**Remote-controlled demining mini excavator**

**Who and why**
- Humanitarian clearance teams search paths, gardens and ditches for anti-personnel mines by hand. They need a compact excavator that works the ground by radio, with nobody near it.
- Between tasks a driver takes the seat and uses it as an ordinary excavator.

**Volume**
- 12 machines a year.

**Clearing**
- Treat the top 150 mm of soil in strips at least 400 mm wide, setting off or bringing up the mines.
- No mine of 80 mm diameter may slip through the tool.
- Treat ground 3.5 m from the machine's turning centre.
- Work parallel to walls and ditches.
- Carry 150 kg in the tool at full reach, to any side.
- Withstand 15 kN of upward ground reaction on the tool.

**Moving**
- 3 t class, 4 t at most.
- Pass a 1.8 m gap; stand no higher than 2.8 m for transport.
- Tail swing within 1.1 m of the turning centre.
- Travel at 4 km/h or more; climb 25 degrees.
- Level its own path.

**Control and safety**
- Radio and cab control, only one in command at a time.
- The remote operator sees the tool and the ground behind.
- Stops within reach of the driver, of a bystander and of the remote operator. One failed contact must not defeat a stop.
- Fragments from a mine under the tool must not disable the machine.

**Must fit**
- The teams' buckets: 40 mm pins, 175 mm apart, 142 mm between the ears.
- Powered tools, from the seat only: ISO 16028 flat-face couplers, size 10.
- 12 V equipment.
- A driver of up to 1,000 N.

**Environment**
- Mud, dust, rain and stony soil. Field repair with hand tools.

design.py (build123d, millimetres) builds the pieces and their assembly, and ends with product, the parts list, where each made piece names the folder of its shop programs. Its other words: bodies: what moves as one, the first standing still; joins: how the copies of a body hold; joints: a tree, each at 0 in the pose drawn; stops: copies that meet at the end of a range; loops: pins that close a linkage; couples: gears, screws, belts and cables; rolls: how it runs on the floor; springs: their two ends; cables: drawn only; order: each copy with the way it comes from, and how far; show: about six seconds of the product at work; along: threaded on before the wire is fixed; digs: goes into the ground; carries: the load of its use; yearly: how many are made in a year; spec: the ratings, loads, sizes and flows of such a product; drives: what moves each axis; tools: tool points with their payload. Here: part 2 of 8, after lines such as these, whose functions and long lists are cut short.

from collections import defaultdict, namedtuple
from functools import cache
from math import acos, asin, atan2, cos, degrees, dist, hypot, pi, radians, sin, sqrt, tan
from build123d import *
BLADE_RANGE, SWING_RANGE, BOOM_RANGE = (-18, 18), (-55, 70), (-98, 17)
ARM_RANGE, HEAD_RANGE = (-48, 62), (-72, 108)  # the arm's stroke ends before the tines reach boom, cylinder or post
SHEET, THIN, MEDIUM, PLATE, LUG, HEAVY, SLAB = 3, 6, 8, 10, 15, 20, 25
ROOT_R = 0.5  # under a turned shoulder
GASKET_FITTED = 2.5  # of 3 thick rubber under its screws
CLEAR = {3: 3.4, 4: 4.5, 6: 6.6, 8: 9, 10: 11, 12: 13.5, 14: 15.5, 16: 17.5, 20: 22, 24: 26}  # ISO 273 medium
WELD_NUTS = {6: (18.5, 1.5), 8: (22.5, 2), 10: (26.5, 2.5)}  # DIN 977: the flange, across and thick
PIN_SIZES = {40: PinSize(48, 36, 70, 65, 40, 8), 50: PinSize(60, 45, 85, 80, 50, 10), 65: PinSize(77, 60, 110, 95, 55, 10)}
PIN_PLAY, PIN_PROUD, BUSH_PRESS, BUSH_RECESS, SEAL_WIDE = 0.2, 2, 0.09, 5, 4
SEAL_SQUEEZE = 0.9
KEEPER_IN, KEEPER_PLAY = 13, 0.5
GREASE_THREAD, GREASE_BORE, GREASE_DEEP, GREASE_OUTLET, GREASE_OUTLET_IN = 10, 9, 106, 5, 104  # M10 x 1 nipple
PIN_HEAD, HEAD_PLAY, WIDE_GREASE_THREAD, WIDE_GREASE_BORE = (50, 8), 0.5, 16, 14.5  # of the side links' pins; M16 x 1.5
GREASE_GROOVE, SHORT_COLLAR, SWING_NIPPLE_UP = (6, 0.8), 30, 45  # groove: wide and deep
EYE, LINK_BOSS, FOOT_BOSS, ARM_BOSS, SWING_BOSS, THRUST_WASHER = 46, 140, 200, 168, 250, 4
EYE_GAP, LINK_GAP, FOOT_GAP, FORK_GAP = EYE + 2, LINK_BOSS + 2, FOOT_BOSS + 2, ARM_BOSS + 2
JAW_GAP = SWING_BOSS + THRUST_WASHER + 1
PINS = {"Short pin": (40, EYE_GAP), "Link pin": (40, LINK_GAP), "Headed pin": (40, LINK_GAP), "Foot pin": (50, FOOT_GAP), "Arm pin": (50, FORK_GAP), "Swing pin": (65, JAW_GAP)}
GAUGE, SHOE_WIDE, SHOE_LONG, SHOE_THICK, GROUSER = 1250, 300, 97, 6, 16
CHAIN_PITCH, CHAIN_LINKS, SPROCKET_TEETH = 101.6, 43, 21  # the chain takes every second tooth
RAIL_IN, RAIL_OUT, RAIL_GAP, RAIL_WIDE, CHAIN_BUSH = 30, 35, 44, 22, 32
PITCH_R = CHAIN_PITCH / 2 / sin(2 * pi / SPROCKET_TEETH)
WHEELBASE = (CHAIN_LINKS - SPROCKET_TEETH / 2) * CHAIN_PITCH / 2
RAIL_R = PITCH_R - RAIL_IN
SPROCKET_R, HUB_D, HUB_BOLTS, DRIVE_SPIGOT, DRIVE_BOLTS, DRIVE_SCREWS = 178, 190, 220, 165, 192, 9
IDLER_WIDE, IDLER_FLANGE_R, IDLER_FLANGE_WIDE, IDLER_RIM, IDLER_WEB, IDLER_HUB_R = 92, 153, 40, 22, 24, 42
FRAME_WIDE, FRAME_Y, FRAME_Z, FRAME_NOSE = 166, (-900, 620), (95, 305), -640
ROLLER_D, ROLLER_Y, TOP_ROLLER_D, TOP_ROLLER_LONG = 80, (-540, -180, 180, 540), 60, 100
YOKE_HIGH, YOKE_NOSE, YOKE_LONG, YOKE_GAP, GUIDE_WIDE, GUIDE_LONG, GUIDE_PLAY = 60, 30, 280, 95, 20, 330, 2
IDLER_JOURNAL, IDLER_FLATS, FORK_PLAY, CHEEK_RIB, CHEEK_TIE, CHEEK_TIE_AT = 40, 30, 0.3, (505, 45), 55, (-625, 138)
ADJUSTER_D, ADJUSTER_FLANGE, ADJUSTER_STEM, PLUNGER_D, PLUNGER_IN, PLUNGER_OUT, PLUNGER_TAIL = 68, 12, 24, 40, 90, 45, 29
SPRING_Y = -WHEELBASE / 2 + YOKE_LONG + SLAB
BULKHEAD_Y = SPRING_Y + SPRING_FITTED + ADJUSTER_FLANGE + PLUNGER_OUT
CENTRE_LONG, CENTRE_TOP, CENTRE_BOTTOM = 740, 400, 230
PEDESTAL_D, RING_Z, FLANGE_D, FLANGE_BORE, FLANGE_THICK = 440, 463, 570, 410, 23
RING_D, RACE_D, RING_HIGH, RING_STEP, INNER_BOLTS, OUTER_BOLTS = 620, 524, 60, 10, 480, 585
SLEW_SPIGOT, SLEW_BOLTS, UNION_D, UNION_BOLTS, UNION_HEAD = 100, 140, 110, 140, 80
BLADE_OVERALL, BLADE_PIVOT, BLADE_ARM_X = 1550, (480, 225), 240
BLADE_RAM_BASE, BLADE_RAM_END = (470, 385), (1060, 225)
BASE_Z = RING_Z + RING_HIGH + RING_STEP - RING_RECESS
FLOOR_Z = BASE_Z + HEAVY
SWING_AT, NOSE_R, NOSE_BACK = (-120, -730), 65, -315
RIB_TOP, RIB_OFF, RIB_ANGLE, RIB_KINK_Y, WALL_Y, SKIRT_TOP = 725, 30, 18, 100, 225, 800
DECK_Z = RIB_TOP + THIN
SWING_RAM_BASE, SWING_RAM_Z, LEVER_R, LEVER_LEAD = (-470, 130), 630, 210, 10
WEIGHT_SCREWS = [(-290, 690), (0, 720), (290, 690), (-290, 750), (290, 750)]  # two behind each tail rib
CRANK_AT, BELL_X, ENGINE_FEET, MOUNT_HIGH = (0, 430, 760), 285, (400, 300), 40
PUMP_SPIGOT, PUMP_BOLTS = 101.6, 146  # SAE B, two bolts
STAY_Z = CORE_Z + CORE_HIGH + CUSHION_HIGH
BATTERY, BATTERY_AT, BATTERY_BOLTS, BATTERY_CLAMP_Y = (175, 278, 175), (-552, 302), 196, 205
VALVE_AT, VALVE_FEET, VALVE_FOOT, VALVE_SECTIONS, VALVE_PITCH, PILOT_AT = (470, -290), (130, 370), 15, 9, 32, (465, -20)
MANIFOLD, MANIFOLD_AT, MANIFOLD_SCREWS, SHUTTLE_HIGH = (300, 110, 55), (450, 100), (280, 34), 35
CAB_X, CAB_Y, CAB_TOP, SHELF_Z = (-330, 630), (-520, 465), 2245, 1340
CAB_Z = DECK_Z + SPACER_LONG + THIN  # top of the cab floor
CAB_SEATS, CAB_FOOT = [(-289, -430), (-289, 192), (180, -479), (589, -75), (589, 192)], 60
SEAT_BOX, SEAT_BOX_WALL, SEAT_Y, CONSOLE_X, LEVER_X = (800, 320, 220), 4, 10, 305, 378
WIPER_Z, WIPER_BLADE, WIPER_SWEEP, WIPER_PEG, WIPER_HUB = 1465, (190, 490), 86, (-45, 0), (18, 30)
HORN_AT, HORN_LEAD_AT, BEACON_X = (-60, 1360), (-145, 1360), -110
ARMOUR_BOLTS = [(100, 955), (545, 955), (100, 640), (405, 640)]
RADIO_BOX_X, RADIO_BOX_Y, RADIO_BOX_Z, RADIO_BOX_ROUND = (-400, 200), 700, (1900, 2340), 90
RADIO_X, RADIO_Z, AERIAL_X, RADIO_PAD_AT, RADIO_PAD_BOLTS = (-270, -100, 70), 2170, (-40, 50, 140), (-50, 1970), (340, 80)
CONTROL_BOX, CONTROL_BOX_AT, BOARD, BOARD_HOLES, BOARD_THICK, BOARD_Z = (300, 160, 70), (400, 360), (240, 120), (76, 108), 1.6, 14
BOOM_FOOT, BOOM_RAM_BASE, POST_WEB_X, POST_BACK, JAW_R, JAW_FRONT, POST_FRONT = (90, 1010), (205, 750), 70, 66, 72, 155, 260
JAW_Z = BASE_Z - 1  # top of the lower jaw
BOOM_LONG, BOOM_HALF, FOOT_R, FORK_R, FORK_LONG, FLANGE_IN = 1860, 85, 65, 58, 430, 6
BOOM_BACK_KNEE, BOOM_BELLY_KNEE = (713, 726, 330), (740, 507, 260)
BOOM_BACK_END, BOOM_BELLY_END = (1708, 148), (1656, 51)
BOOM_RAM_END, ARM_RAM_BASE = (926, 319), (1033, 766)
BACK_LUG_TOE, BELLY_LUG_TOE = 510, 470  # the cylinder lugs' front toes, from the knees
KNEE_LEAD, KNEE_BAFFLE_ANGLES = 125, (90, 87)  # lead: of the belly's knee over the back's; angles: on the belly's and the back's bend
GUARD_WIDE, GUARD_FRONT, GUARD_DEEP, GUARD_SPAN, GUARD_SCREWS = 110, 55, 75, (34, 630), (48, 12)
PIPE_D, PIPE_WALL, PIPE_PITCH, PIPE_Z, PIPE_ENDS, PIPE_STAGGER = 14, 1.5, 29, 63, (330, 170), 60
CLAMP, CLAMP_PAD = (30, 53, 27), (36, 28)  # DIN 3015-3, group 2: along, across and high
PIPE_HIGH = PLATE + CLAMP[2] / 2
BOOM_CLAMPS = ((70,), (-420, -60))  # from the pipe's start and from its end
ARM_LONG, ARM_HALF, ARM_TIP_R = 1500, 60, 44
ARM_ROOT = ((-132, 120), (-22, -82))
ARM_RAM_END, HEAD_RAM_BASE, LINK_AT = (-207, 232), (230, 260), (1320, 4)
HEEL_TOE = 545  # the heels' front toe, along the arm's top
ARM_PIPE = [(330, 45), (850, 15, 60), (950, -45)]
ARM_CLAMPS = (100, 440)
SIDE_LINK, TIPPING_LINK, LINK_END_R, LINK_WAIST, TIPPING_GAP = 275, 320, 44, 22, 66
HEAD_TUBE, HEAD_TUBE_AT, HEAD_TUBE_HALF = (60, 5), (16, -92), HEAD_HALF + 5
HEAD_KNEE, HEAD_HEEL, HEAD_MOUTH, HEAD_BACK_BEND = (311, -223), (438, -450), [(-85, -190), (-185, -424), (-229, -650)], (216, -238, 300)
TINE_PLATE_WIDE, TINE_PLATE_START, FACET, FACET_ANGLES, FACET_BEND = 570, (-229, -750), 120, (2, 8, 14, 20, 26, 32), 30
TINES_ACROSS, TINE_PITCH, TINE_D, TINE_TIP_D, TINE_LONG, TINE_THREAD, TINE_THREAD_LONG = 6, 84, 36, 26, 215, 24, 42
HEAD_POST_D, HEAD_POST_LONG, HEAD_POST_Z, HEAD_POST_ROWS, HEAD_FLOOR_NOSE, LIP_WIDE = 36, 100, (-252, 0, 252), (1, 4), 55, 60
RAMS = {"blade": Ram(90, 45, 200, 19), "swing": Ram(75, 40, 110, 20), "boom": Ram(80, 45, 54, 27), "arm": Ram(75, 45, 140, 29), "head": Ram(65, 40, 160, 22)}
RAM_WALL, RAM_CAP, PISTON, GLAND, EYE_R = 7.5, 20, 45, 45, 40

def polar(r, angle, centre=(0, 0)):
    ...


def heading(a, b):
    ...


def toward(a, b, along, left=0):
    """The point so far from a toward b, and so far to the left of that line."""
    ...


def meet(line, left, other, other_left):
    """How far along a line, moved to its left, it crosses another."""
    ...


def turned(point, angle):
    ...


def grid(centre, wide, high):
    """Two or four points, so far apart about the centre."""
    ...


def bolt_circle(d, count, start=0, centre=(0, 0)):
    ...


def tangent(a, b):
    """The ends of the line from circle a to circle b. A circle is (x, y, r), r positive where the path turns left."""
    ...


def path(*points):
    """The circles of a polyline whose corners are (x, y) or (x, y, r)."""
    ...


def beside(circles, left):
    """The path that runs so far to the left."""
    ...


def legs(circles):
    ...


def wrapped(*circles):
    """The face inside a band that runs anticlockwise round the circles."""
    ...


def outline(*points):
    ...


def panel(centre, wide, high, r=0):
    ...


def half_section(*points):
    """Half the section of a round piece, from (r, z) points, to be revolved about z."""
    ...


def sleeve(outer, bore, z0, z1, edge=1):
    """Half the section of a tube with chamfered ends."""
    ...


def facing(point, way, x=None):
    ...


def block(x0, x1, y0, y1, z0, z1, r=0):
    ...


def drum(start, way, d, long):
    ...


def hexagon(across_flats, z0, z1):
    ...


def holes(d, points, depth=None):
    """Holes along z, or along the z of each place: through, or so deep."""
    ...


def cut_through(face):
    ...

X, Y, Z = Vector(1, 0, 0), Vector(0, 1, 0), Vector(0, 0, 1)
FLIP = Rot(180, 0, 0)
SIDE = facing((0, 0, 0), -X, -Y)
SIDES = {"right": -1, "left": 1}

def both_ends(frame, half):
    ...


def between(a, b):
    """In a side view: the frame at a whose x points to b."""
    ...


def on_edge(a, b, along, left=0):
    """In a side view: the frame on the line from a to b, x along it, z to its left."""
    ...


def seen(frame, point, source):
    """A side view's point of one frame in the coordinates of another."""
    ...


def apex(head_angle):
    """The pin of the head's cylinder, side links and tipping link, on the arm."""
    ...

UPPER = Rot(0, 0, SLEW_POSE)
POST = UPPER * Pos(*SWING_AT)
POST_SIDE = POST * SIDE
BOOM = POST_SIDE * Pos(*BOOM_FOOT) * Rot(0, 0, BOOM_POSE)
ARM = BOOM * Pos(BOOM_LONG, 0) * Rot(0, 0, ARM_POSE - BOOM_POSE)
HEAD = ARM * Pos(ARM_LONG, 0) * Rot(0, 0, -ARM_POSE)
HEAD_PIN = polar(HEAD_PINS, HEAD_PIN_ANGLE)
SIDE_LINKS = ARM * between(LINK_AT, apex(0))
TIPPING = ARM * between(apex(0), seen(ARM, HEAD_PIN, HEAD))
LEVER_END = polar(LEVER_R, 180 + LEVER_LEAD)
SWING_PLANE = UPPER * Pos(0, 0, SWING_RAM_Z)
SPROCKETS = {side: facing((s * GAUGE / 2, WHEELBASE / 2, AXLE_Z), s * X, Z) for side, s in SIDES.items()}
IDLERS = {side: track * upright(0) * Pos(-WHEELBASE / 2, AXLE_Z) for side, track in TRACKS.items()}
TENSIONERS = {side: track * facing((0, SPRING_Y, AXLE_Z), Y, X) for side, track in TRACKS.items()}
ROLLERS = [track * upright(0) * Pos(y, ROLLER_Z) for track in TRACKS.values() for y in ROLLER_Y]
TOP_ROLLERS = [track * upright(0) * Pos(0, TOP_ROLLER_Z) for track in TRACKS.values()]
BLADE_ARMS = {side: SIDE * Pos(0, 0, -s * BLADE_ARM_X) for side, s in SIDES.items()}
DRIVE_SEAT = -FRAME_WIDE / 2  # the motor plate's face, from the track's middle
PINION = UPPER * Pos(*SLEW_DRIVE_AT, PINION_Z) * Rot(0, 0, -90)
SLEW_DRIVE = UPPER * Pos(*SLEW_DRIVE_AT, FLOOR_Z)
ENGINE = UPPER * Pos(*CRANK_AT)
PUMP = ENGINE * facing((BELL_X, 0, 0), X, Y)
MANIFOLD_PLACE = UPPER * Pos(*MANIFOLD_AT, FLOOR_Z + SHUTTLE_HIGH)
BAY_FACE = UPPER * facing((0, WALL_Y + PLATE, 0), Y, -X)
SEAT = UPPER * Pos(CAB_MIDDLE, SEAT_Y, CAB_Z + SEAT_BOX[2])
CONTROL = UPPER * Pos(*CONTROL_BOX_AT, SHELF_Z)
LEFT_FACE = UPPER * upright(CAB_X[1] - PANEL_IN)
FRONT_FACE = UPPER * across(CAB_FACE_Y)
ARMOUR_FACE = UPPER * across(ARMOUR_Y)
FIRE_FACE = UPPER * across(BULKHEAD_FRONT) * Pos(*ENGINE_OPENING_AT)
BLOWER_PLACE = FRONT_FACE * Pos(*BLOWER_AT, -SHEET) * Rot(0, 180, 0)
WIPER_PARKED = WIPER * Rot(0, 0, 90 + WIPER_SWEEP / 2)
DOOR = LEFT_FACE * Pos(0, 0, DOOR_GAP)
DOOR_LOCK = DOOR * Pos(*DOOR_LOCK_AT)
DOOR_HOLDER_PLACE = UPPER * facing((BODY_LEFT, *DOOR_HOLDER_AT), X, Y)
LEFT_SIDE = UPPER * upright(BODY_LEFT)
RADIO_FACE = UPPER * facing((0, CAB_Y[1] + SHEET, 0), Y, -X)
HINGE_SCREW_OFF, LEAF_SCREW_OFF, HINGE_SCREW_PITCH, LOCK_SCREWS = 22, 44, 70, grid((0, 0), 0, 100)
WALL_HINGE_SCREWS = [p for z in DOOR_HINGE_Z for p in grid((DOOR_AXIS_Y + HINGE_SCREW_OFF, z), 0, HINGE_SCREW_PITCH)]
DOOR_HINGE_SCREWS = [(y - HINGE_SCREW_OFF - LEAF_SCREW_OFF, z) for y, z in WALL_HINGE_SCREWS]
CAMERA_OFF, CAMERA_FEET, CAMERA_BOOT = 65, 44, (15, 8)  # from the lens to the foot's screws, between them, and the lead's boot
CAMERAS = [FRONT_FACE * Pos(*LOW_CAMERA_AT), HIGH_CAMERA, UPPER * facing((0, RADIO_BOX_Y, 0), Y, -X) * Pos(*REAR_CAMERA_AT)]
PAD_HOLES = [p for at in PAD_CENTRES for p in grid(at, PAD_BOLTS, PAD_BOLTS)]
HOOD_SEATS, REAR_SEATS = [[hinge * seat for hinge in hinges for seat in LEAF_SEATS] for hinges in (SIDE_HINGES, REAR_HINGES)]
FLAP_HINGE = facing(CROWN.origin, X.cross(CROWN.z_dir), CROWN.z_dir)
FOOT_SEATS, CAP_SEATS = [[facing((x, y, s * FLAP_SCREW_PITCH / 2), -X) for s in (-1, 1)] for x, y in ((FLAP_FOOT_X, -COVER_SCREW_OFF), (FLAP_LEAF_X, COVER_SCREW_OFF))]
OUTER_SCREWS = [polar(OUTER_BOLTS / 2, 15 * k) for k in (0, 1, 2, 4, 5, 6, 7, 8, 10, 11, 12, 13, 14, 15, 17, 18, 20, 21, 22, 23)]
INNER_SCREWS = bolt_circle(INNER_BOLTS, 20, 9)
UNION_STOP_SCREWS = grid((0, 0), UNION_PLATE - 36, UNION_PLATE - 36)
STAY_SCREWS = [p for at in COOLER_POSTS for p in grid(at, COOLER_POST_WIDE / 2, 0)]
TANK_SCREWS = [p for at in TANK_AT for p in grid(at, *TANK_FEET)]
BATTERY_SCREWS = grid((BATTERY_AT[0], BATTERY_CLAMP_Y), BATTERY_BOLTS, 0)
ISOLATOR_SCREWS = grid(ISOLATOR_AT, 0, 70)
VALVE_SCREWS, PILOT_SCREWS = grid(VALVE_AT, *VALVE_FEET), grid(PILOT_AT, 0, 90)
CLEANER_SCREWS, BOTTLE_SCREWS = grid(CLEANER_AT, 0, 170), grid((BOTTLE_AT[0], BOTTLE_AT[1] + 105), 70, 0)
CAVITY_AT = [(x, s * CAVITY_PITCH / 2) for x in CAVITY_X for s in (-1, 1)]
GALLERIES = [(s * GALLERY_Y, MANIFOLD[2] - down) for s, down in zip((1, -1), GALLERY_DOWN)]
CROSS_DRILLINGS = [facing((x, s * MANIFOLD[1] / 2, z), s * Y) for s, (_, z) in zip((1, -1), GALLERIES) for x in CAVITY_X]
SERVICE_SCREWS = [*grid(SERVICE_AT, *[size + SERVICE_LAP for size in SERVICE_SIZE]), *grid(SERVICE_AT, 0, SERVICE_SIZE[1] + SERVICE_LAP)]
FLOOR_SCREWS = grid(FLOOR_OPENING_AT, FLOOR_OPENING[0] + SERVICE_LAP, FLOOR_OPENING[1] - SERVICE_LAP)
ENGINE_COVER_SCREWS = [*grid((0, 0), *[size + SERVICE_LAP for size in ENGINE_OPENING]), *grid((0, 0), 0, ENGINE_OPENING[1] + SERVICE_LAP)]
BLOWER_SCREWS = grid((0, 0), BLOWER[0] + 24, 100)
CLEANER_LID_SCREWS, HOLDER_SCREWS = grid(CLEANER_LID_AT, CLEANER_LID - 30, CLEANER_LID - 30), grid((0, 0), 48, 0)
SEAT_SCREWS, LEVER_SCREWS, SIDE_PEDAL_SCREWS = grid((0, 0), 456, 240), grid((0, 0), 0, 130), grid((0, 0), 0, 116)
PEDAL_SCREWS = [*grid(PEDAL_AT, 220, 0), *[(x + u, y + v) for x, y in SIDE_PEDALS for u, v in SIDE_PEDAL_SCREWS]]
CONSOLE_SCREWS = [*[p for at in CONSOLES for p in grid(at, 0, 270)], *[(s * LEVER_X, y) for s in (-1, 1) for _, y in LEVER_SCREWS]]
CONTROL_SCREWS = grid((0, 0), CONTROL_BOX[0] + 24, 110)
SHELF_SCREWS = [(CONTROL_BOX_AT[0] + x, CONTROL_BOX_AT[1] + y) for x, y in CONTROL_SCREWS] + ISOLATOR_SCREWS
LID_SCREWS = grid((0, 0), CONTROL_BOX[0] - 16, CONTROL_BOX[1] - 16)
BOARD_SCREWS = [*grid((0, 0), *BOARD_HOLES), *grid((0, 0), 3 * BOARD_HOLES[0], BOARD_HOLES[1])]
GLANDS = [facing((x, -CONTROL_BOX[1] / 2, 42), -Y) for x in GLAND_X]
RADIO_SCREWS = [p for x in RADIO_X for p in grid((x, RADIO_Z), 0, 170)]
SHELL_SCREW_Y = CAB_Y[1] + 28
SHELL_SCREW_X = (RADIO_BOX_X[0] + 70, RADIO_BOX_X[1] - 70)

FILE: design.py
SHELL_SEATS = [Pos(x, SHELL_SCREW_Y, z) * turn for z, turn in zip(RADIO_BOX_Z, (FLIP, Rot())) for x in SHELL_SCREW_X]
AERIAL_Y = CAB_Y[1] + 90
BEACON_AT = (BEACON_X, AERIAL_Y, RADIO_BOX_Z[1])

# The boom's back and belly, from the foot to the end of its box, and its pipes.
FOOT_CIRCLE = (0, 0, FOOT_R)
BOOM_SHORT = (70, 14)  # how far the back and belly end short of the sides
BACK_START = tangent((0, 0, -FOOT_R), (*BOOM_BACK_KNEE[:2], 0))[0]
BELLY_START = tangent(FOOT_CIRCLE, (*BOOM_BELLY_KNEE[:2], 0))[0]


def boom_path(start, knee, end, short):
    return path(toward(start, knee, short[0]), knee, toward(end, knee, short[1]))


BOOM_BACK = boom_path(BACK_START, BOOM_BACK_KNEE, BOOM_BACK_END, BOOM_SHORT)
BOOM_BELLY = boom_path(BELLY_START, BOOM_BELLY_KNEE, BOOM_BELLY_END, BOOM_SHORT)
BOOM_PIPE, LONG_PIPE = [beside(boom_path(BACK_START, BOOM_BACK_KNEE, BOOM_BACK_END, [end - more for end in PIPE_ENDS]), PIPE_HIGH - FLANGE_IN) for more in (0, PIPE_STAGGER)]
BOOM_CLAMP_SEATS = [
    Pos(0, 0, s * PIPE_Z) * on_edge(a, b, along % dist(a, b), PLATE - PIPE_HIGH)
    for s in (1, -1)
    for (a, b), alongs in zip(legs(BOOM_PIPE), BOOM_CLAMPS)
    for along in alongs
]
ARM_TOP = tangent((*ARM_ROOT[0], 0), (ARM_LONG, 0, -ARM_TIP_R))
ARM_BOTTOM = tangent((*ARM_ROOT[1], 0), (ARM_LONG, 0, ARM_TIP_R))
BOOM_CAPS = [  # at the foot and in the middle from the belly to the back, at the tip from the back to the belly
    (toward(BELLY_START, BOOM_BELLY_KNEE, BOOM_SHORT[0], FLANGE_IN), toward(BACK_START, BOOM_BACK_KNEE, BOOM_SHORT[0], -FLANGE_IN)),
    (toward(BOOM_BACK_END, BOOM_BACK_KNEE, BOOM_SHORT[1], FLANGE_IN), toward(BOOM_BELLY_END, BOOM_BELLY_KNEE, BOOM_SHORT[1], -FLANGE_IN)),
    (toward(BOOM_BELLY_KNEE, BOOM_BELLY_END, 250, FLANGE_IN + MEDIUM + 0.1), toward(BOOM_BACK_KNEE, BOOM_BACK_END, 375, -FLANGE_IN - MEDIUM - 0.1)),
]
BOOM_SKIN = FLANGE_IN + MEDIUM + 0.1
TOE_BAFFLES = {"Knee baffle": [polar(-bend[2] + skin, angle, bend) for bend, skin, angle in zip((BOOM_BELLY[1], BOOM_BACK[1]), (BOOM_SKIN, -BOOM_SKIN), KNEE_BAFFLE_ANGLES)]}
for name, toe in (("Back toe baffle", BACK_LUG_TOE - KNEE_LEAD + PLATE / 2), ("Belly toe baffle", BELLY_LUG_TOE + PLATE / 2)):
    TOE_BAFFLES[name] = toward(BOOM_BELLY_KNEE, BOOM_BELLY_END, toe, BOOM_SKIN), toward(BOOM_BACK_KNEE, BOOM_BACK_END, toe + KNEE_LEAD, -BOOM_SKIN)
ARM_SKIN = FLANGE_IN + THIN
ARM_BOX_END = [(ARM_LONG - 60, -100), (ARM_LONG - 60, 100)]
ARM_FLANGES = [(line, meet(line, left, ARM_ROOT, FLANGE_IN), meet(line, left, ARM_BOX_END, 0)) for line, left in ((ARM_TOP, -ARM_SKIN), (ARM_BOTTOM, ARM_SKIN))]
ARM_ROOT_CAP = meet(ARM_ROOT, ARM_SKIN, ARM_TOP, -ARM_SKIN), meet(ARM_ROOT, FLANGE_IN, ARM_BOTTOM, ARM_SKIN)
ARM_TIP_CAP = meet(ARM_BOX_END, 0, ARM_BOTTOM, ARM_SKIN), meet(ARM_BOX_END, 0, ARM_TOP, -ARM_SKIN)
ARM_BAFFLE_LINE = [toward(*ARM_TOP, HEEL_TOE + PLATE / 2, left) for left in (-100, 0)]
ARM_BAFFLE = meet(ARM_BAFFLE_LINE, 0, ARM_BOTTOM, ARM_SKIN), meet(ARM_BAFFLE_LINE, 0, ARM_TOP, -ARM_SKIN)
ARM_CLAMP_AT = [toward(*ARM_PIPE[:2], along, -PIPE_PITCH / 2) for along in ARM_CLAMPS]
ARM_CLAMP_SEATS = [Pos(*at, s * (ARM_HALF + PLATE)) * Rot(0, 0, heading(*ARM_PIPE[:2])) * turn for s, turn in ((1, Rot()), (-1, FLIP)) for at in ARM_CLAMP_AT]
CLAMP_SEATS = [*[BOOM * seat for seat in BOOM_CLAMP_SEATS], *[ARM * seat for seat in ARM_CLAMP_SEATS]]

FACET_CORNERS = [TINE_PLATE_START]
for angle in FACET_ANGLES:
    FACET_CORNERS.append(polar(FACET, angle, FACET_CORNERS[-1]))
FACETS = list(zip(FACET_CORNERS, FACET_CORNERS[1:]))
FLOOR_UP = PLATE + HEAD_POST_LONG
FLOOR_CORNERS = [
    toward(*FACETS[0], 0, FLOOR_UP),
    *[(*toward(a, b, FLOOR_UP * tan(radians(FACET_ANGLES[1] - FACET_ANGLES[0]) / 2), FLOOR_UP), FACET_BEND) for a, b in FACETS[1:]],
    toward(*FACETS[-1], FACET + HEAD_FLOOR_NOSE, FLOOR_UP),
]
TINE_Z = [(k - (TINES_ACROSS - 1) / 2) * TINE_PITCH for k in range(TINES_ACROSS)]
TINE_SEATS = [[Pos(0, 0, z) * on_edge(*facet, FACET / 2) for z in TINE_Z] for facet in FACETS]
HEAD_POST_SEATS = [Pos(0, 0, z) * on_edge(*FACETS[row], FACET / 2) for row in HEAD_POST_ROWS for z in HEAD_POST_Z]
HEAD_BACK = path(polar(HEAD_TUBE[0] / 2 + 0.1, -36, HEAD_TUBE_AT), HEAD_BACK_BEND, toward(*FACETS[4], FACET - 15, FLOOR_UP + PLATE + 0.1))
HEAD_BRACE_LINE = polar(HEAD_TUBE[0] / 2 + 0.1, -120, HEAD_TUBE_AT), toward(*legs(HEAD_BACK)[1], 10, -THIN - 0.1)


def ram_lengths(base, pivot, end, angles):
    """A cylinder's length at each angle of the link that it turns about the pivot."""
    return [dist(base, polar(dist(pivot, end), heading(pivot, end) + a, pivot)) for a in angles]


# Each cylinder: the frame at its base pin with x along it, and its length shut, as posed and fully out.
RAM_LAYOUT = {
    "blade": (SIDE, BLADE_RAM_BASE, BLADE_PIVOT, BLADE_RAM_END, BLADE_RANGE),
    "swing": (SWING_PLANE, SWING_RAM_BASE, SWING_AT, seen(UPPER, LEVER_END, POST), SWING_RANGE),
    "boom": (POST_SIDE, BOOM_RAM_BASE, BOOM_FOOT, seen(POST_SIDE, BOOM_RAM_END, BOOM), BOOM_RANGE),
    "arm": (BOOM, ARM_RAM_BASE, (BOOM_LONG, 0), seen(BOOM, ARM_RAM_END, ARM), ARM_RANGE),
}
RAM_BASES = {name: frame * between(base, end) for name, (frame, base, _, end, _) in RAM_LAYOUT.items()}
RAM_LENGTHS = {name: sorted(ram_lengths(base, pivot, end, (0, *angles))) for name, (_, base, pivot, end, angles) in RAM_LAYOUT.items()}
RAM_BASES["head"] = ARM * between(HEAD_RAM_BASE, apex(0))
RAM_LENGTHS["head"] = sorted(dist(HEAD_RAM_BASE, apex(a)) for a in (0, *HEAD_RANGE))
RAM_ENDS = {name: base * Pos(RAM_LENGTHS[name][1], 0) for name, base in RAM_BASES.items()}
GUARD = RAM_ENDS["boom"] * facing((0, 0, 0), -X, Y)  # z back along the rod, -x to the front

# Each pivot: its pin, and its frame with z along the pin, the keeper screw at the +z end and along x.
PIVOTS = {
    "right blade": ("Link pin", BLADE_ARMS["right"] * Pos(*BLADE_PIVOT) * Rot(0, 0, 90) * FLIP),
    "left blade": ("Link pin", BLADE_ARMS["left"] * Pos(*BLADE_PIVOT) * Rot(0, 0, 90)),
    "blade base": ("Short pin", RAM_BASES["blade"] * Rot(0, 0, 90)),
    "blade end": ("Short pin", RAM_ENDS["blade"] * Rot(0, 0, 90)),
    "swing": ("Swing pin", POST * Pos(0, 0, JAW_Z + JAW_GAP / 2) * Rot(0, 0, 90)),
    "swing base": ("Short pin", SWING_PLANE * Pos(*SWING_RAM_BASE)),
    "swing end": ("Short pin", POST * Pos(*LEVER_END, SWING_RAM_Z) * Rot(0, 0, 270)),
    "boom": ("Foot pin", POST_SIDE * Pos(*BOOM_FOOT) * Rot(0, 0, 45) * FLIP),
    "boom base": ("Short pin", POST_SIDE * Pos(*BOOM_RAM_BASE) * Rot(0, 0, -60) * FLIP),
    "boom end": ("Short pin", BOOM * Pos(*BOOM_RAM_END) * Rot(0, 0, -50) * FLIP),
    "arm": ("Arm pin", BOOM * Pos(BOOM_LONG, 0) * FLIP),
    "arm base": ("Short pin", BOOM * Pos(*ARM_RAM_BASE) * FLIP),
    "arm end": ("Short pin", ARM * Pos(*ARM_RAM_END) * Rot(0, 0, 45) * FLIP),
    "head base": ("Short pin", ARM * Pos(*HEAD_RAM_BASE) * FLIP),
    "link": ("Headed pin", SIDE_LINKS * Rot(0, 0, 90) * FLIP),
    "apex": ("Headed pin", SIDE_LINKS * Pos(SIDE_LINK, 0) * Rot(0, 0, 90) * FLIP),
    "head": ("Link pin", HEAD * Rot(0, 0, 20) * FLIP),
    "tipping": ("Link pin", HEAD * Pos(*HEAD_PIN) * Rot(0, 0, 120) * FLIP),
}
# Each bushed bore: its pin's size, its length and its middle.
BORES = {
    **{name: (40, LINK_BOSS, PIVOTS[name][1]) for name in ("right blade", "left blade", "link", "head", "tipping")},
    **{f"{side} apex": (40, EYE, place) for side, place in zip(SIDES, both_ends(TIPPING, (EYE_GAP + EYE) / 2))},
    "boom": (50, FOOT_BOSS, PIVOTS["boom"][1]),
    "arm": (50, ARM_BOSS, PIVOTS["arm"][1]),
    "swing": (65, SWING_BOSS, POST * Pos(0, 0, BASE_Z + SWING_BOSS / 2)),
}

SWING_NIPPLE = facing((-PIN_SIZES[65].boss / 2, 0, SWING_NIPPLE_UP), -X)

# Pieces that go in along their own z: for each, what it belongs to and its place.
AXIAL = defaultdict(list)
FASTENERS = {}


def axial(piece, places, owner=None):
    AXIAL[piece] += [(owner, place) for place in places]


def fasten(piece, standard, frame, points, z=0, owner=None):
    """Standard screws or nuts at points of a frame, bearing on the face at z. Those without a lock nut are set with thread locker."""
    FASTENERS[piece] = standard
    axial(piece, [frame * (p if isinstance(p, Location) else Pos(*p)) * Pos(0, 0, z) for p in points], owner)


def weld_nuts(d, sheet, frame, points, z):
    """Nuts behind a thin sheet, whose far face is at z."""
    axial(f"Weld nut M{d}", [frame * (p if isinstance(p, Location) else Pos(*p)) * Pos(0, 0, z) * FLIP for p in points], sheet)


def collar_of(pivot):
    """A collar takes the paint of what it is welded to."""
    d = PINS[PIVOTS[pivot][0]][0]
    on_frame = "blade" in pivot or "swing" in pivot or pivot in ("boom", "boom base")
    return f"{'Frame collar' if on_frame else 'Head collar' if pivot in ('head', 'tipping') else 'Collar'} {d}"


for name, (pin_name, place) in PIVOTS.items():
    d, gap = PINS[pin_name]
    size = PIN_SIZES[d]
    keeper = place * Pos(0, 0, gap / 2 + size.collar_long - KEEPER_IN) * Rot(0, 90, 0)
    axial(pin_name, [place], name)
    if name == "swing":  # it passes over the tracks: its lower collar is short, and it is greased through the boss
        axial(collar_of(name), both_ends(place, gap / 2)[:1], name)
        axial("Short collar", both_ends(place, gap / 2)[1:], name)
        axial("Grease nipple", [BORES[name][2] * SWING_NIPPLE], "swing boss")
    else:
        nipple, proud = ("Pin nipple", HEAD_PLAY + PIN_HEAD[1]) if pin_name == "Headed pin" else ("Grease nipple", PIN_PROUD)
        axial(collar_of(name), both_ends(place, gap / 2), name)
        axial(nipple, [place * FLIP * Pos(0, 0, gap / 2 + size.collar_long + proud)], name)
    fasten(f"Keeper screw {d}", f"ISO4017 M{size.keeper}x{size.collar + (15 if d != 50 else 20)}", keeper, [Pos()], size.collar / 2, name)
    fasten(f"Keeper nut M{size.keeper}", f"ISO7040 M{size.keeper}", keeper, [FLIP], size.collar / 2, name)
for name, (d, long, place) in BORES.items():
    axial(f"Bush {d}", both_ends(place, long / 2 - BUSH_RECESS)[: 1 if long == EYE else 2], name)
    axial(f"Dust seal {d}", both_ends(place, long / 2 - BUSH_RECESS), name)
for side in SIDES:
    fasten("Sprocket screw", "ISO4762 M12x40", SPROCKETS[side], bolt_circle(HUB_BOLTS, DRIVE_SCREWS), SLAB / 2, side)
    fasten("Drive screw", "ISO4762 M12x35", SPROCKETS[side] * FLIP, bolt_circle(DRIVE_BOLTS, DRIVE_SCREWS), LUG - DRIVE_SEAT, side)
    fasten("Idler screw", "ISO4026 M10x12", IDLERS[side] * Rot(-90, 0, 0), grid((0, 0), 0, YOKE_GAP + SLAB), 12 + IDLER_FLATS / 2, side)
    fasten("Recoil nut", "ISO7040 M24", TENSIONERS[side] * FLIP, [Pos()], SLAB, side)
    fasten("Plunger nut", "ISO4035 M20x1.5", TENSIONERS[side], [Pos()], BULKHEAD_Y + LUG - SPRING_Y, side)
    axial("Tension valve", [TENSIONERS[side] * Pos(0, 0, BULKHEAD_Y + PLUNGER_TAIL - SPRING_Y)], side)
fasten("Roller screw", "ISO4017 M16x35", Pos(), [end for roller in ROLLERS for end in both_ends(roller, FRAME_WIDE / 2)])
fasten("Top roller screw", "ISO4017 M12x30", Pos(), [end for roller in TOP_ROLLERS for end in both_ends(roller, TOP_ROLLER_LONG / 2 + PLATE)])
fasten("Union screw", "ISO4762 M10x20", Pos(), bolt_circle(UNION_BOLTS, 4, 45), CENTRE_TOP + PLATE)
fasten("Inner ring screw", "ISO4762 M12x70", Pos(), INNER_SCREWS, RING_Z + RING_HIGH - 13)
fasten("Outer ring screw", "ISO4762 M12x45", UPPER, OUTER_SCREWS, FLOOR_Z)
fasten("Union stop screw", "ISO4762 M10x25", UPPER, UNION_STOP_SCREWS, FLOOR_Z + GASKET_FITTED + THIN)
fasten("Slew drive screw", "ISO4762 M12x35", SLEW_DRIVE, bolt_circle(SLEW_BOLTS, 6), 18)
fasten("Pinion screw", "ISO4762 M12x25", PINION, [FLIP], THIN)
fasten("Counterweight screw", "ISO4762 M20x60", UPPER, [Pos(*p, BASE_Z) * FLIP for p in WEIGHT_SCREWS])
axial("Engine mount", [UPPER * Pos(*p, FLOOR_Z) for p in grid(CRANK_AT, *ENGINE_FEET)])
fasten("Engine screw", "ISO4017 M12x25", UPPER, grid(CRANK_AT, *ENGINE_FEET), FLOOR_Z + MOUNT_HIGH + 12)
fasten("Pump screw", "ISO4762 M14x40", PUMP, grid((0, 0), PUMP_BOLTS, 0), 20)
fasten("Muffler screw", "ISO4017 M8x20", ENGINE, grid((245, 0), 0, 130), 181)
fasten("Fuel filter screw", "ISO4762 M8x20", ENGINE * facing((95, 115, 205), Y, -X), grid((0, 0), 50, 0), 6)
fasten("Radiator screw", "ISO4762 M8x20", UPPER, STAY_SCREWS, STAY_Z + THIN)
fasten("Tank screw", "ISO4762 M10x25", UPPER, TANK_SCREWS, DECK_Z + THIN)
weld_nuts(10, "Tank deck", UPPER, TANK_SCREWS, RIB_TOP)
weld_nuts(8, "Tank deck", UPPER, BATTERY_SCREWS, RIB_TOP)
fasten("Battery screw", "ISO4017 M8x200", UPPER, BATTERY_SCREWS, DECK_Z + BATTERY[2] + THIN)
fasten("Isolator screw", "ISO4762 M6x16", UPPER, ISOLATOR_SCREWS, SHELF_Z + 5)
weld_nuts(6, "Fire wall", UPPER, SHELF_SCREWS, SHELF_Z - SHEET)
fasten("Bay screw", "ISO4762 M8x12", BAY_FACE, [(-x, z) for x, z in CLEANER_SCREWS + BOTTLE_SCREWS], 4)
fasten("Valve screw", "ISO4762 M10x25", UPPER, VALVE_SCREWS + PILOT_SCREWS, FLOOR_Z + VALVE_FOOT)
fasten("Manifold screw", "ISO4762 M8x100", MANIFOLD_PLACE, grid((0, 0), *MANIFOLD_SCREWS), MANIFOLD[2])
axial("Proportional valve", [MANIFOLD_PLACE * Pos(*p, MANIFOLD[2]) for p in CAVITY_AT])
axial("Port adaptor", [MANIFOLD_PLACE * facing((-MANIFOLD[0] / 2, *at), -X) for at in GALLERIES])
axial("Port plug", [MANIFOLD_PLACE * facing((MANIFOLD[0] / 2, *at), X) for at in GALLERIES])
axial("Expander plug", [MANIFOLD_PLACE * mouth for mouth in CROSS_DRILLINGS])
fasten("Service screw", "ISO7380 M6x10", LEFT_SIDE, SERVICE_SCREWS + CLEANER_LID_SCREWS, SHEET, "side")
fasten("Service screw", "ISO7380 M6x10", UPPER, FLOOR_SCREWS, CAB_Z + SHEET, "floor")
weld_nuts(6, "Pump cover", LEFT_SIDE, CLEANER_LID_SCREWS, -SHEET)
fasten("Engine cover screw", "ISO7380 M6x16", FIRE_FACE, ENGINE_COVER_SCREWS, LUG + GASKET_FITTED + SHEET)
fasten("Blower screw", "ISO4762 M6x16", BLOWER_PLACE, BLOWER_SCREWS, 4)
fasten("Wiper nut", "ISO7040 M8", WIPER_PARKED, [Pos()], WIPER_HUB[1])
weld_nuts(6, "Cab front", BLOWER_PLACE, BLOWER_SCREWS, -SHEET)
weld_nuts(8, "Cab front", FRONT_FACE, [HORN_AT], -SHEET)
fasten("Cab screw", "ISO4762 M10x35", UPPER, CAB_SEATS, CAB_Z + PLATE)
fasten("Seat screw", "ISO4762 M8x20", SEAT, SEAT_SCREWS + CONSOLE_SCREWS, 5)
weld_nuts(8, "Seat box", SEAT, SEAT_SCREWS + CONSOLE_SCREWS, -SEAT_BOX_WALL)
fasten("Pedal screw", "ISO4762 M8x20", UPPER, PEDAL_SCREWS, CAB_Z + 5)
weld_nuts(8, "Cab floor", UPPER, PEDAL_SCREWS, CAB_Z - THIN)
fasten("Control box screw", "ISO4762 M6x16", CONTROL, CONTROL_SCREWS, 5)
fasten("Board screw", "ISO7045 M3x8", CONTROL, BOARD_SCREWS, BOARD_Z + BOARD_THICK)
fasten("Lid screw", "ISO7045 M4x16", CONTROL, LID_SCREWS, CONTROL_BOX[2] + 5)
axial("Cable gland", [CONTROL * place for place in GLANDS])
fasten("Radio box screw", "ISO4762 M6x10", RADIO_FACE, [(-x, z) for x, z in grid(RADIO_PAD_AT, *RADIO_PAD_BOLTS)])
fasten("Radio screw", "ISO4762 M6x16", RADIO_FACE, [(-x, z) for x, z in RADIO_SCREWS], 4)
fasten("Radio nut", "ISO7040 M6", RADIO_FACE, [Pos(-x, z) * FLIP for x, z in RADIO_SCREWS], SHEET)
fasten("Shell screw", "ISO7380 M6x12", UPPER, SHELL_SEATS)
weld_nuts(6, "Radio tray", UPPER, SHELL_SEATS, -2 * SHEET)
axial("Aerial", [UPPER * Pos(x, AERIAL_Y, RADIO_BOX_Z[1]) for x in AERIAL_X])
fasten("Aerial nut", "ISO4035 M12x1", UPPER, [Pos(x, AERIAL_Y, RADIO_BOX_Z[1]) * FLIP for x in AERIAL_X], SHEET)
for camera, sheet in zip(CAMERAS, ("Cab front", "Camera plate", "Radio shell")):
    fasten("Camera screw", "ISO4762 M6x20", camera, grid((0, 0), 0, CAMERA_FEET), 10, sheet)
    if sheet != "Camera plate":
        weld_nuts(6, sheet, camera, grid((0, 0), 0, CAMERA_FEET), -SHEET)
fasten("Door lock screw", "ISO7380 M6x10", DOOR_LOCK, LOCK_SCREWS, SHEET)
fasten("Door holder screw", "ISO4762 M6x12", DOOR_HOLDER_PLACE, HOLDER_SCREWS, 5)
for sheet, face, points in (("Left wall", LEFT_FACE, WALL_HINGE_SCREWS), ("Door", DOOR * Pos(0, 0, SHEET), DOOR_HINGE_SCREWS)):
    fasten("Hinge screw", "ISO10642 M6x16", face, points, 4, sheet)
    weld_nuts(6, sheet, face, points, -SHEET)
fasten("Armour screw", "ISO4762 M10x20", ARMOUR_FACE, PAD_HOLES + ARMOUR_BOLTS)

axial("Cover screw", [UPPER * seat for seat in HOOD_SEATS], "side")
axial("Cover screw", [UPPER * seat for seat in REAR_SEATS], "rear")
axial("Cover screw", [UPPER * FLAP_HINGE * seat for seat in FOOT_SEATS], "flap")
axial("Filler screw", [UPPER * FLAP_HINGE * seat for seat in CAP_SEATS])
fasten("Guard screw", "ISO4762 M8x16", GUARD * facing((-GUARD_FRONT, 0, GUARD_SCREWS[0]), -X, Y), grid((0, 0), 2 * GUARD_SCREWS[1], 0))
fasten("Clamp screw", "ISO4762 M8x35", Pos(), CLAMP_SEATS[:6], CLAMP[2], "boom")
fasten("Clamp screw", "ISO4762 M8x35", Pos(), CLAMP_SEATS[6:], CLAMP[2], "arm")
for tine_row in TINE_SEATS:
    axial("Tine", [HEAD * seat for seat in tine_row])
    fasten("Tine nut", "ISO7040 M24", HEAD, tine_row, PLATE)
fasten("Tine plate screw", "ISO4762 M16x35", HEAD, [seat * FLIP for seat in HEAD_POST_SEATS])


# ================================================================ Standard fasteners
HEXAGONS = {6: (10, 4, 5.2), 8: (13, 5.3, 6.8), 10: (16, 6.4, 8.4), 12: (18, 7.5, 10.8), 16: (24, 10, 14.8), 20: (30, 12.5, 18), 24: (36, 15, 21.5)}  # flats, head, nut
CAP_HEADS = {6: (10, 5), 8: (13, 6), 10: (16, 8), 12: (18, 10), 14: (21, 12), 16: (24, 14), 20: (30, 17)}  # head, key
PAN_HEADS = {3: (5.6, 2.4), 4: (8, 3.1), 6: (10.5, 3.3)}
SUNK_HEAD = 2.24  # diameters across
NUTS = ("ISO4032", "ISO4035", "ISO7040")
LOCK_RINGS = {6: (9.4, 7), 8: (12.2, 9.2), 10: (15, 11.4), 20: (28.2, 24), 24: (33.8, 28.7)}


def shank(name):
    standard, size = name.split(" M")
    return 0 if standard in NUTS else int(size.split("x")[1])


@cache
def make_fastener(name):
    standard, size = name.split(" M")
    d, long = int(size.split("x")[0]), shank(name)
    with BuildPart() as part:
        if long:
            add(drum((0, 0, 0), -Z, d, long))
        if standard == "ISO4762":
            add(drum((0, 0, 0), Z, CAP_HEADS[d][0], d))
            add(hexagon(CAP_HEADS[d][1], 0.45 * d, d), mode=Mode.SUBTRACT)
        elif standard == "ISO4017":
            add(hexagon(HEXAGONS[d][0], 0, HEXAGONS[d][1]))
        elif standard in ("ISO7380", "ISO7045"):
            head, high = PAN_HEADS[d]
            revolve(half_section((0, 0), (head / 2, 0), (head / 2, 0.3 * high), (0.28 * head, high), (0, high)))
            add(hexagon(0.6 * d, 0.4 * high, high), mode=Mode.SUBTRACT)
        elif standard == "ISO10642":
            revolve(half_section((0, 0), (SUNK_HEAD * d / 2, 0), (0, -SUNK_HEAD * d / 2)))
            add(hexagon(2 * d / 3, -0.4 * d, 0), mode=Mode.SUBTRACT)
        elif standard == "ISO4026":
            add(hexagon(d / 2, -d / 2, 0), mode=Mode.SUBTRACT)
        elif not long:
            add(hexagon(HEXAGONS[d][0], 0, d / 2 if standard == "ISO4035" else HEXAGONS[d][2]))
            if standard == "ISO7040":
                add(drum((0, 0, 0), Z, *LOCK_RINGS[d]))
            Hole(d / 2)
    return part.part


def make_weld_nut(d):
    with BuildPart() as part:
        add([drum((0, 0, 0), Z, *WELD_NUTS[d]), hexagon(HEXAGONS[d][0], 0, d)])
        Hole(d / 2)
    return part.part


# ================================================================ Pivots
def blind_hole(d, deep, z=0, way=-1):
    """Half the section of a drilled hole from the face at z, with the drill's point."""
    return half_section((0, z), (d / 2, z), (d / 2, z + way * deep), (0, z + way * (deep + d / 2 / tan(radians(70)))))


def pin_long(name):
    d, gap = PINS[name]
    return gap + 2 * (PIN_SIZES[d].collar_long + PIN_PROUD)


def grease_deep(long):
    return min(long / 2 + 5, GREASE_DEEP)


def grease_outlet(long):
    """From the pin's middle."""
    return min(0, GREASE_OUTLET_IN - long / 2)


def pin(name):
    """Keeper hole at the top, grease way from the bottom to the room between the bushes."""
    d, half = PINS[name][0], pin_long(name) / 2
    r, deep = (d - PIN_PLAY) / 2, grease_deep(2 * half)
    with BuildPart() as part:
        revolve(half_section((0, -half), (r - 2, -half), (r, 2 - half), (r, half - 2), (r - 2, half), (0, half)))
        revolve(blind_hole(GREASE_BORE, deep, -half, 1), mode=Mode.SUBTRACT)
        holes(GREASE_THREAD, [Pos(0, 0, -half) * FLIP], 12)
        holes(GREASE_OUTLET, [facing((r, 0, grease_outlet(2 * half)), X)], r)
        holes(PIN_SIZES[d].keeper + KEEPER_PLAY, [facing((0, 0, half - PIN_PROUD - KEEPER_IN), X)])
    return part.part


HEADED_PIN_SEAT = -LINK_GAP / 2 - PIN_SIZES[40].collar_long - HEAD_PLAY
HEADED_PIN_OUTLETS = (-(EYE_GAP + EYE) / 2, 0, (EYE_GAP + EYE) / 2)
HEADED_PIN_DRILLED = HEADED_PIN_OUTLETS[-1] + 3 - HEADED_PIN_SEAT + PIN_HEAD[1]


def make_headed_pin():
    """Its head keeps one side link and its cross bolt the other. Grease leaves at the cylinder's eye and under each bush."""
    r, head, top, bottom = (40 - PIN_PLAY) / 2, PIN_HEAD[0] / 2, pin_long("Headed pin") / 2, HEADED_PIN_SEAT - PIN_HEAD[1]
    with BuildPart() as part:
        revolve(half_section((0, bottom), (head - 2, bottom), (head, bottom + 2), (head, HEADED_PIN_SEAT), (r, HEADED_PIN_SEAT, ROOT_R), (r, top - 2), (r - 2, top), (0, top)))
        revolve(blind_hole(WIDE_GREASE_BORE, HEADED_PIN_DRILLED, bottom, 1), mode=Mode.SUBTRACT)
        holes(WIDE_GREASE_THREAD, [Pos(0, 0, bottom) * FLIP], 12)
        holes(GREASE_OUTLET, [facing((r, 0, z), X) for z in HEADED_PIN_OUTLETS], r)
        holes(PIN_SIZES[40].keeper + KEEPER_PLAY, [facing((0, 0, top - PIN_PROUD - KEEPER_IN), X)])
    return part.part


def collar(d):
    size = PIN_SIZES[d]
    with BuildPart() as part:
        revolve(sleeve(size.collar, d, 0, size.collar_long))
        holes(size.keeper + KEEPER_PLAY, [facing((0, 0, size.collar_long - KEEPER_IN), X)])
    return part.part


def boss(d, long):
    with BuildPart() as part:
        revolve(sleeve(PIN_SIZES[d].boss, PIN_SIZES[d].bush, -long / 2, long / 2))
    return part.part


def bush(d):
    """A groove round its middle spreads the grease."""
    long, (wide, deep) = PIN_SIZES[d].bush_long, GREASE_GROOVE
    with BuildPart() as part:
        revolve(sleeve(PIN_SIZES[d].bush + BUSH_PRESS, d, -long, 0, 0.7))
        with Locations((0, 0, -long / 2)):
            Cylinder(d / 2 + deep, wide, mode=Mode.SUBTRACT)
    return part.part


def make_short_pin():
    return pin("Short pin")


def make_link_pin():
    return pin("Link pin")


def make_foot_pin():
    return pin("Foot pin")


def make_arm_pin():
    return pin("Arm pin")


def make_swing_pin():
    r, top, bottom = (65 - PIN_PLAY) / 2, pin_long("Swing pin") / 2, -JAW_GAP / 2 - SHORT_COLLAR
    with BuildPart() as part:
        revolve(half_section((0, bottom), (r - 2, bottom), (r, bottom + 2), (r, top - 2), (r - 2, top), (0, top)))
        holes(PIN_SIZES[65].keeper + KEEPER_PLAY, [facing((0, 0, top - PIN_PROUD - KEEPER_IN), X)])
    return part.part


def make_collar_40():
    return collar(40)


def make_collar_50():
    return collar(50)


def make_collar_65():
    return collar(65)


def make_short_collar():
    with BuildPart() as part:
        revolve(sleeve(PIN_SIZES[65].collar, 65, 0, SHORT_COLLAR))
    return part.part


def make_bush_40():
    return bush(40)


def make_bush_50():
    return bush(50)


def make_bush_65():
    return bush(65)


def make_short_boss():
    return boss(40, EYE)


def make_link_boss():
    return boss(40, LINK_BOSS)


def make_foot_boss():
    return boss(50, FOOT_BOSS)


def make_arm_boss():
    return boss(50, ARM_BOSS)


def make_swing_boss():
    """Its nipple feeds the room between the bushes."""
    with BuildPart() as part:
        add(boss(65, SWING_BOSS))
        holes(GREASE_THREAD, [SWING_NIPPLE], PIN_SIZES[65].boss / 2)
    return part.part


def make_thrust_washer():
    with BuildPart() as part:
        revolve(sleeve(PIN_SIZES[65].boss, 65.5, 0, THRUST_WASHER, 0.5))
    return part.part


def make_dust_seal(d):
    """Its lip is drawn free, and the pin spreads it."""
    outer, lip = PIN_SIZES[d].bush / 2, d / 2 - SEAL_SQUEEZE
    with BuildPart() as part:
        revolve(half_section((d / 2 + 2, 0), (outer, 0), (outer, SEAL_WIDE), (lip, SEAL_WIDE), (lip, 3)))
    return part.part


def make_grease_nipple(thread=GREASE_THREAD, flats=11, high=3):
    """DIN 71412 A, on a hexagon of that size."""
    with BuildPart() as part:
        add([drum((0, 0, 0), -Z, thread, 6), hexagon(flats, 0, high)])
        revolve(Pos(0, 0, high) * half_section((0, 0), (3, 0), (2.3, 3), (3.25, 4.5), (2, 7), (0, 7)))
    return part.part


# ================================================================ Cylinders, bought
def ram_stroke(name):
    shut, _, out = RAM_LENGTHS[name]
    return out - shut


def ram_port(name, side):
    """Where a hose meets the cylinder's cap."""
    ram = RAMS[name]
    return ram.neck + RAM_CAP / 2, 0, side * (ram.bore / 2 + RAM_WALL + 14)


def make_barrel(name):
    """Eye at the origin, the tube along x, a port on each side of the cap and a steel line to the gland."""
    ram = RAMS[name]
    outer, start = ram.bore + 2 * RAM_WALL, ram.neck + RAM_CAP
    end = start + ram_stroke(name) + PISTON
    line = 0.4 * outer
    with BuildPart() as part:
        extrude(wrapped((0, 0, EYE_R), (ram.neck + 1, 0, 26)), EYE / 2, both=True)
        add([drum((ram.neck, 0, 0), X, outer, end + GLAND - ram.neck), drum((end + 5, 0, 0), X, outer + 5, GLAND - 15)])
        add(drum(ram_port(name, -1), Z, RAM_CAP - 2, 2 * ram_port(name, 1)[2]))
        add(drum((start, line, line), X, 12, end - start))
        add([drum((x, line + 5, line + 5), (0, -1, -1), 14, 20) for x in (start, end)])
        add([drum((start - 0.2, 0, 0), X, ram.bore, end - start + 0.4), drum((end, 0, 0), X, ram.rod + 0.1, GLAND)], mode=Mode.SUBTRACT)
        Hole(20)
    return part.part


def make_rod(name):
    """Eye at the origin, rod and piston along -x; the boom's eye has a pad for its guard."""
    ram = RAMS[name]
    piston = ram.neck + RAM_CAP - RAM_LENGTHS[name][0]
    with BuildPart() as part:
        add([drum((piston, 0, 0), X, ram.bore - 0.1, PISTON), drum((piston, 0, 0), X, ram.rod, -piston - 25), drum((0, 0, -EYE / 2), Z, 2 * EYE_R, EYE)])
        if name == "boom":
            add(block(-GUARD_SCREWS[0] - 12, -20, SHEET - GUARD_FRONT, 0, -EYE / 2, EYE / 2))
            holes(8, [facing((-GUARD_SCREWS[0], SHEET - GUARD_FRONT, s * GUARD_SCREWS[1]), -Y) for s in (-1, 1)], 18)
        Hole(20)
    return part.part


# ================================================================ Tracks and running gear
def chain_pins():
    """The chain's pins in side view, from the sprocket's top round its back."""
    wrap = SPROCKET_TEETH / 4 * CHAIN_PITCH
    points = []
    for k in range(CHAIN_LINKS):
        half, s = divmod(k * CHAIN_PITCH, wrap + WHEELBASE)
        point = polar(PITCH_R, 90 - 180 * s / wrap, (WHEELBASE / 2, 0)) if s < wrap else (WHEELBASE / 2 - s + wrap, -PITCH_R)
        points.append(turned(point, 180 * half))
    return points


def make_track():
    """A steel track group: two rows of links, bushes and pins, and a triple-grouser shoe on each link."""
    pins = chain_pins()
    links = [between(a, b) * Pos(dist(a, b) / 2, 0) for a, b in zip(pins, pins[1:] + pins[:1])]
    sole = RAIL_OUT + SHOE_THICK
    ribs = [p for x in (34, 0, -34) for p in ((x + 7, sole), (x + 4, sole + GROUSER), (x - 4, sole + GROUSER), (x - 7, sole))]
    shoe = outline((-SHOE_LONG / 2, RAIL_OUT), (SHOE_LONG / 2, RAIL_OUT), (SHOE_LONG / 2, sole), *ribs, (-SHOE_LONG / 2, sole))
    with BuildSketch() as rail:
        SlotCenterToCenter(WHEELBASE, 2 * (PITCH_R + 20))
        add([link * panel((0, RAIL_OUT / 2), 70, RAIL_OUT) for link in links])
        SlotCenterToCenter(WHEELBASE, 2 * RAIL_R, mode=Mode.SUBTRACT)
    with BuildPart() as part:
        add([Solid.extrude(Pos(0, 0, z) * rail.face(), (0, 0, RAIL_WIDE)) for z in (RAIL_GAP / 2, -RAIL_GAP / 2 - RAIL_WIDE)])
        add([drum((*p, -RAIL_GAP / 2), Z, CHAIN_BUSH, RAIL_GAP) for p in pins])
        add([Solid.extrude(link * Pos(0, 0, -SHOE_WIDE / 2) * shoe, (0, 0, SHOE_WIDE)) for link in links])
    return part.part


def make_sprocket():
    seat = CHAIN_BUSH / 2 + 0.3
    gap = wrapped((PITCH_R, 0, seat), (SPROCKET_R + 12, -27, 0), (SPROCKET_R + 12, 27, 0))
    with BuildPart() as part:
        with BuildSketch(Plane.XY.offset(-SLAB / 2)):
            Circle(SPROCKET_R)
            with PolarLocations(0, SPROCKET_TEETH):
                add(gap, mode=Mode.SUBTRACT)
        extrude(amount=SLAB)
        Hole(HUB_D / 2)
        holes(CLEAR[12], bolt_circle(HUB_BOLTS, DRIVE_SCREWS))
    return part.part


def make_drive_case():
    """Travel drive, fixed part: spigot 165 and 9 x M12 on 192, motor and brake valve inboard."""
    seat = DRIVE_SEAT
    with BuildPart() as part:
        revolve(half_section((0, -170), (75, -170), (75, seat - LUG), (DRIVE_SPIGOT / 2 - 0.05, seat - LUG), (DRIVE_SPIGOT / 2 - 0.05, seat), (110, seat), (110, seat + 22), (65, seat + 22), (65, 60), (0, 60)))
        add(block(-50, 50, -52, 52, -205, -170, 10))
        add([drum((0, y, -205), -Z, 24, 14) for y in (-26, 26)])
        holes(12, bolt_circle(DRIVE_BOLTS, DRIVE_SCREWS))
    return part.part


def make_drive_hub():
    """Travel drive, turning part: the planetary hub with its sprocket flange and oil plugs."""
    r = HUB_D / 2 - 0.05
    with BuildPart() as part:
        revolve(half_section((65.1, -58.8), (85, -58.8), (r, -48), (r, -30), (125, -30), (125, -SLAB / 2), (r, -SLAB / 2), (r, 100), (r - 8, 112), (0, 112), (0, 60.2), (65.1, 60.2)))
        add([drum((x, 0, 112), Z, 20, 4) for x in (-55, 0, 55)])
        holes(12, bolt_circle(HUB_BOLTS, DRIVE_SCREWS))
    return part.part


IDLER_TREAD_R = RAIL_R - 0.1


def make_idler():
    """The wheel of a sealed, oil-filled idler; the shaft's collars close its face seals."""
    half, flange = IDLER_WIDE / 2, IDLER_FLANGE_WIDE / 2
    rim, web = IDLER_TREAD_R - IDLER_RIM, IDLER_WEB / 2
    upper = [(IDLER_FLANGE_R, flange - 3), (IDLER_TREAD_R, flange), (IDLER_TREAD_R, half - 1), (IDLER_TREAD_R - 1, half), (rim, half), (rim - 6, web, 10), (IDLER_HUB_R + 6, web, 10), (IDLER_HUB_R, half), (30.5, half), (30.5, half - 10), (20.1, half - 10)]
    with BuildPart() as part:
        revolve(half_section(*upper, *[(r, -z, *rest) for r, z, *rest in upper[::-1]]))
    return part.part


def make_idler_shaft():
    """Two flats on each end keep it from turning in the yoke."""
    r, collar, end = IDLER_JOURNAL / 2, YOKE_GAP / 2 - 0.2, YOKE_GAP / 2 + SLAB - 1
    upper = [(r, IDLER_WIDE / 2 - 9.8), (30, IDLER_WIDE / 2 - 9.8), (30, collar), (r, collar), (r, end - 1), (r - 1, end), (0, end)]
    with BuildPart() as part:
        revolve(half_section(*upper, *[(r, -z) for r, z in upper[::-1]]))
        with Locations(*[(0, s * (IDLER_FLATS / 2 + r), t * (collar + SLAB / 2)) for s in (-1, 1) for t in (-1, 1)]):
            Box(IDLER_JOURNAL, IDLER_JOURNAL, SLAB, mode=Mode.SUBTRACT)
    return part.part


def make_yoke_arm():
    """The chain pulls the idler's shaft to the bottom of its fork."""
    half = YOKE_HIGH / 2
    with BuildPart() as part:
        extrude(outline((-YOKE_NOSE, -half, 6), (YOKE_LONG, -half), (YOKE_LONG, half), (-YOKE_NOSE, half, 6)), SLAB)
        cut_through(wrapped(*[(x, 0, (IDLER_JOURNAL + FORK_PLAY) / 2) for x in (-2 * YOKE_NOSE, 0)]) & panel((0, 0), 4 * YOKE_NOSE, IDLER_FLATS + FORK_PLAY))
        holes(10, [facing((0, half, SLAB / 2), Y)], half)
    return part.part
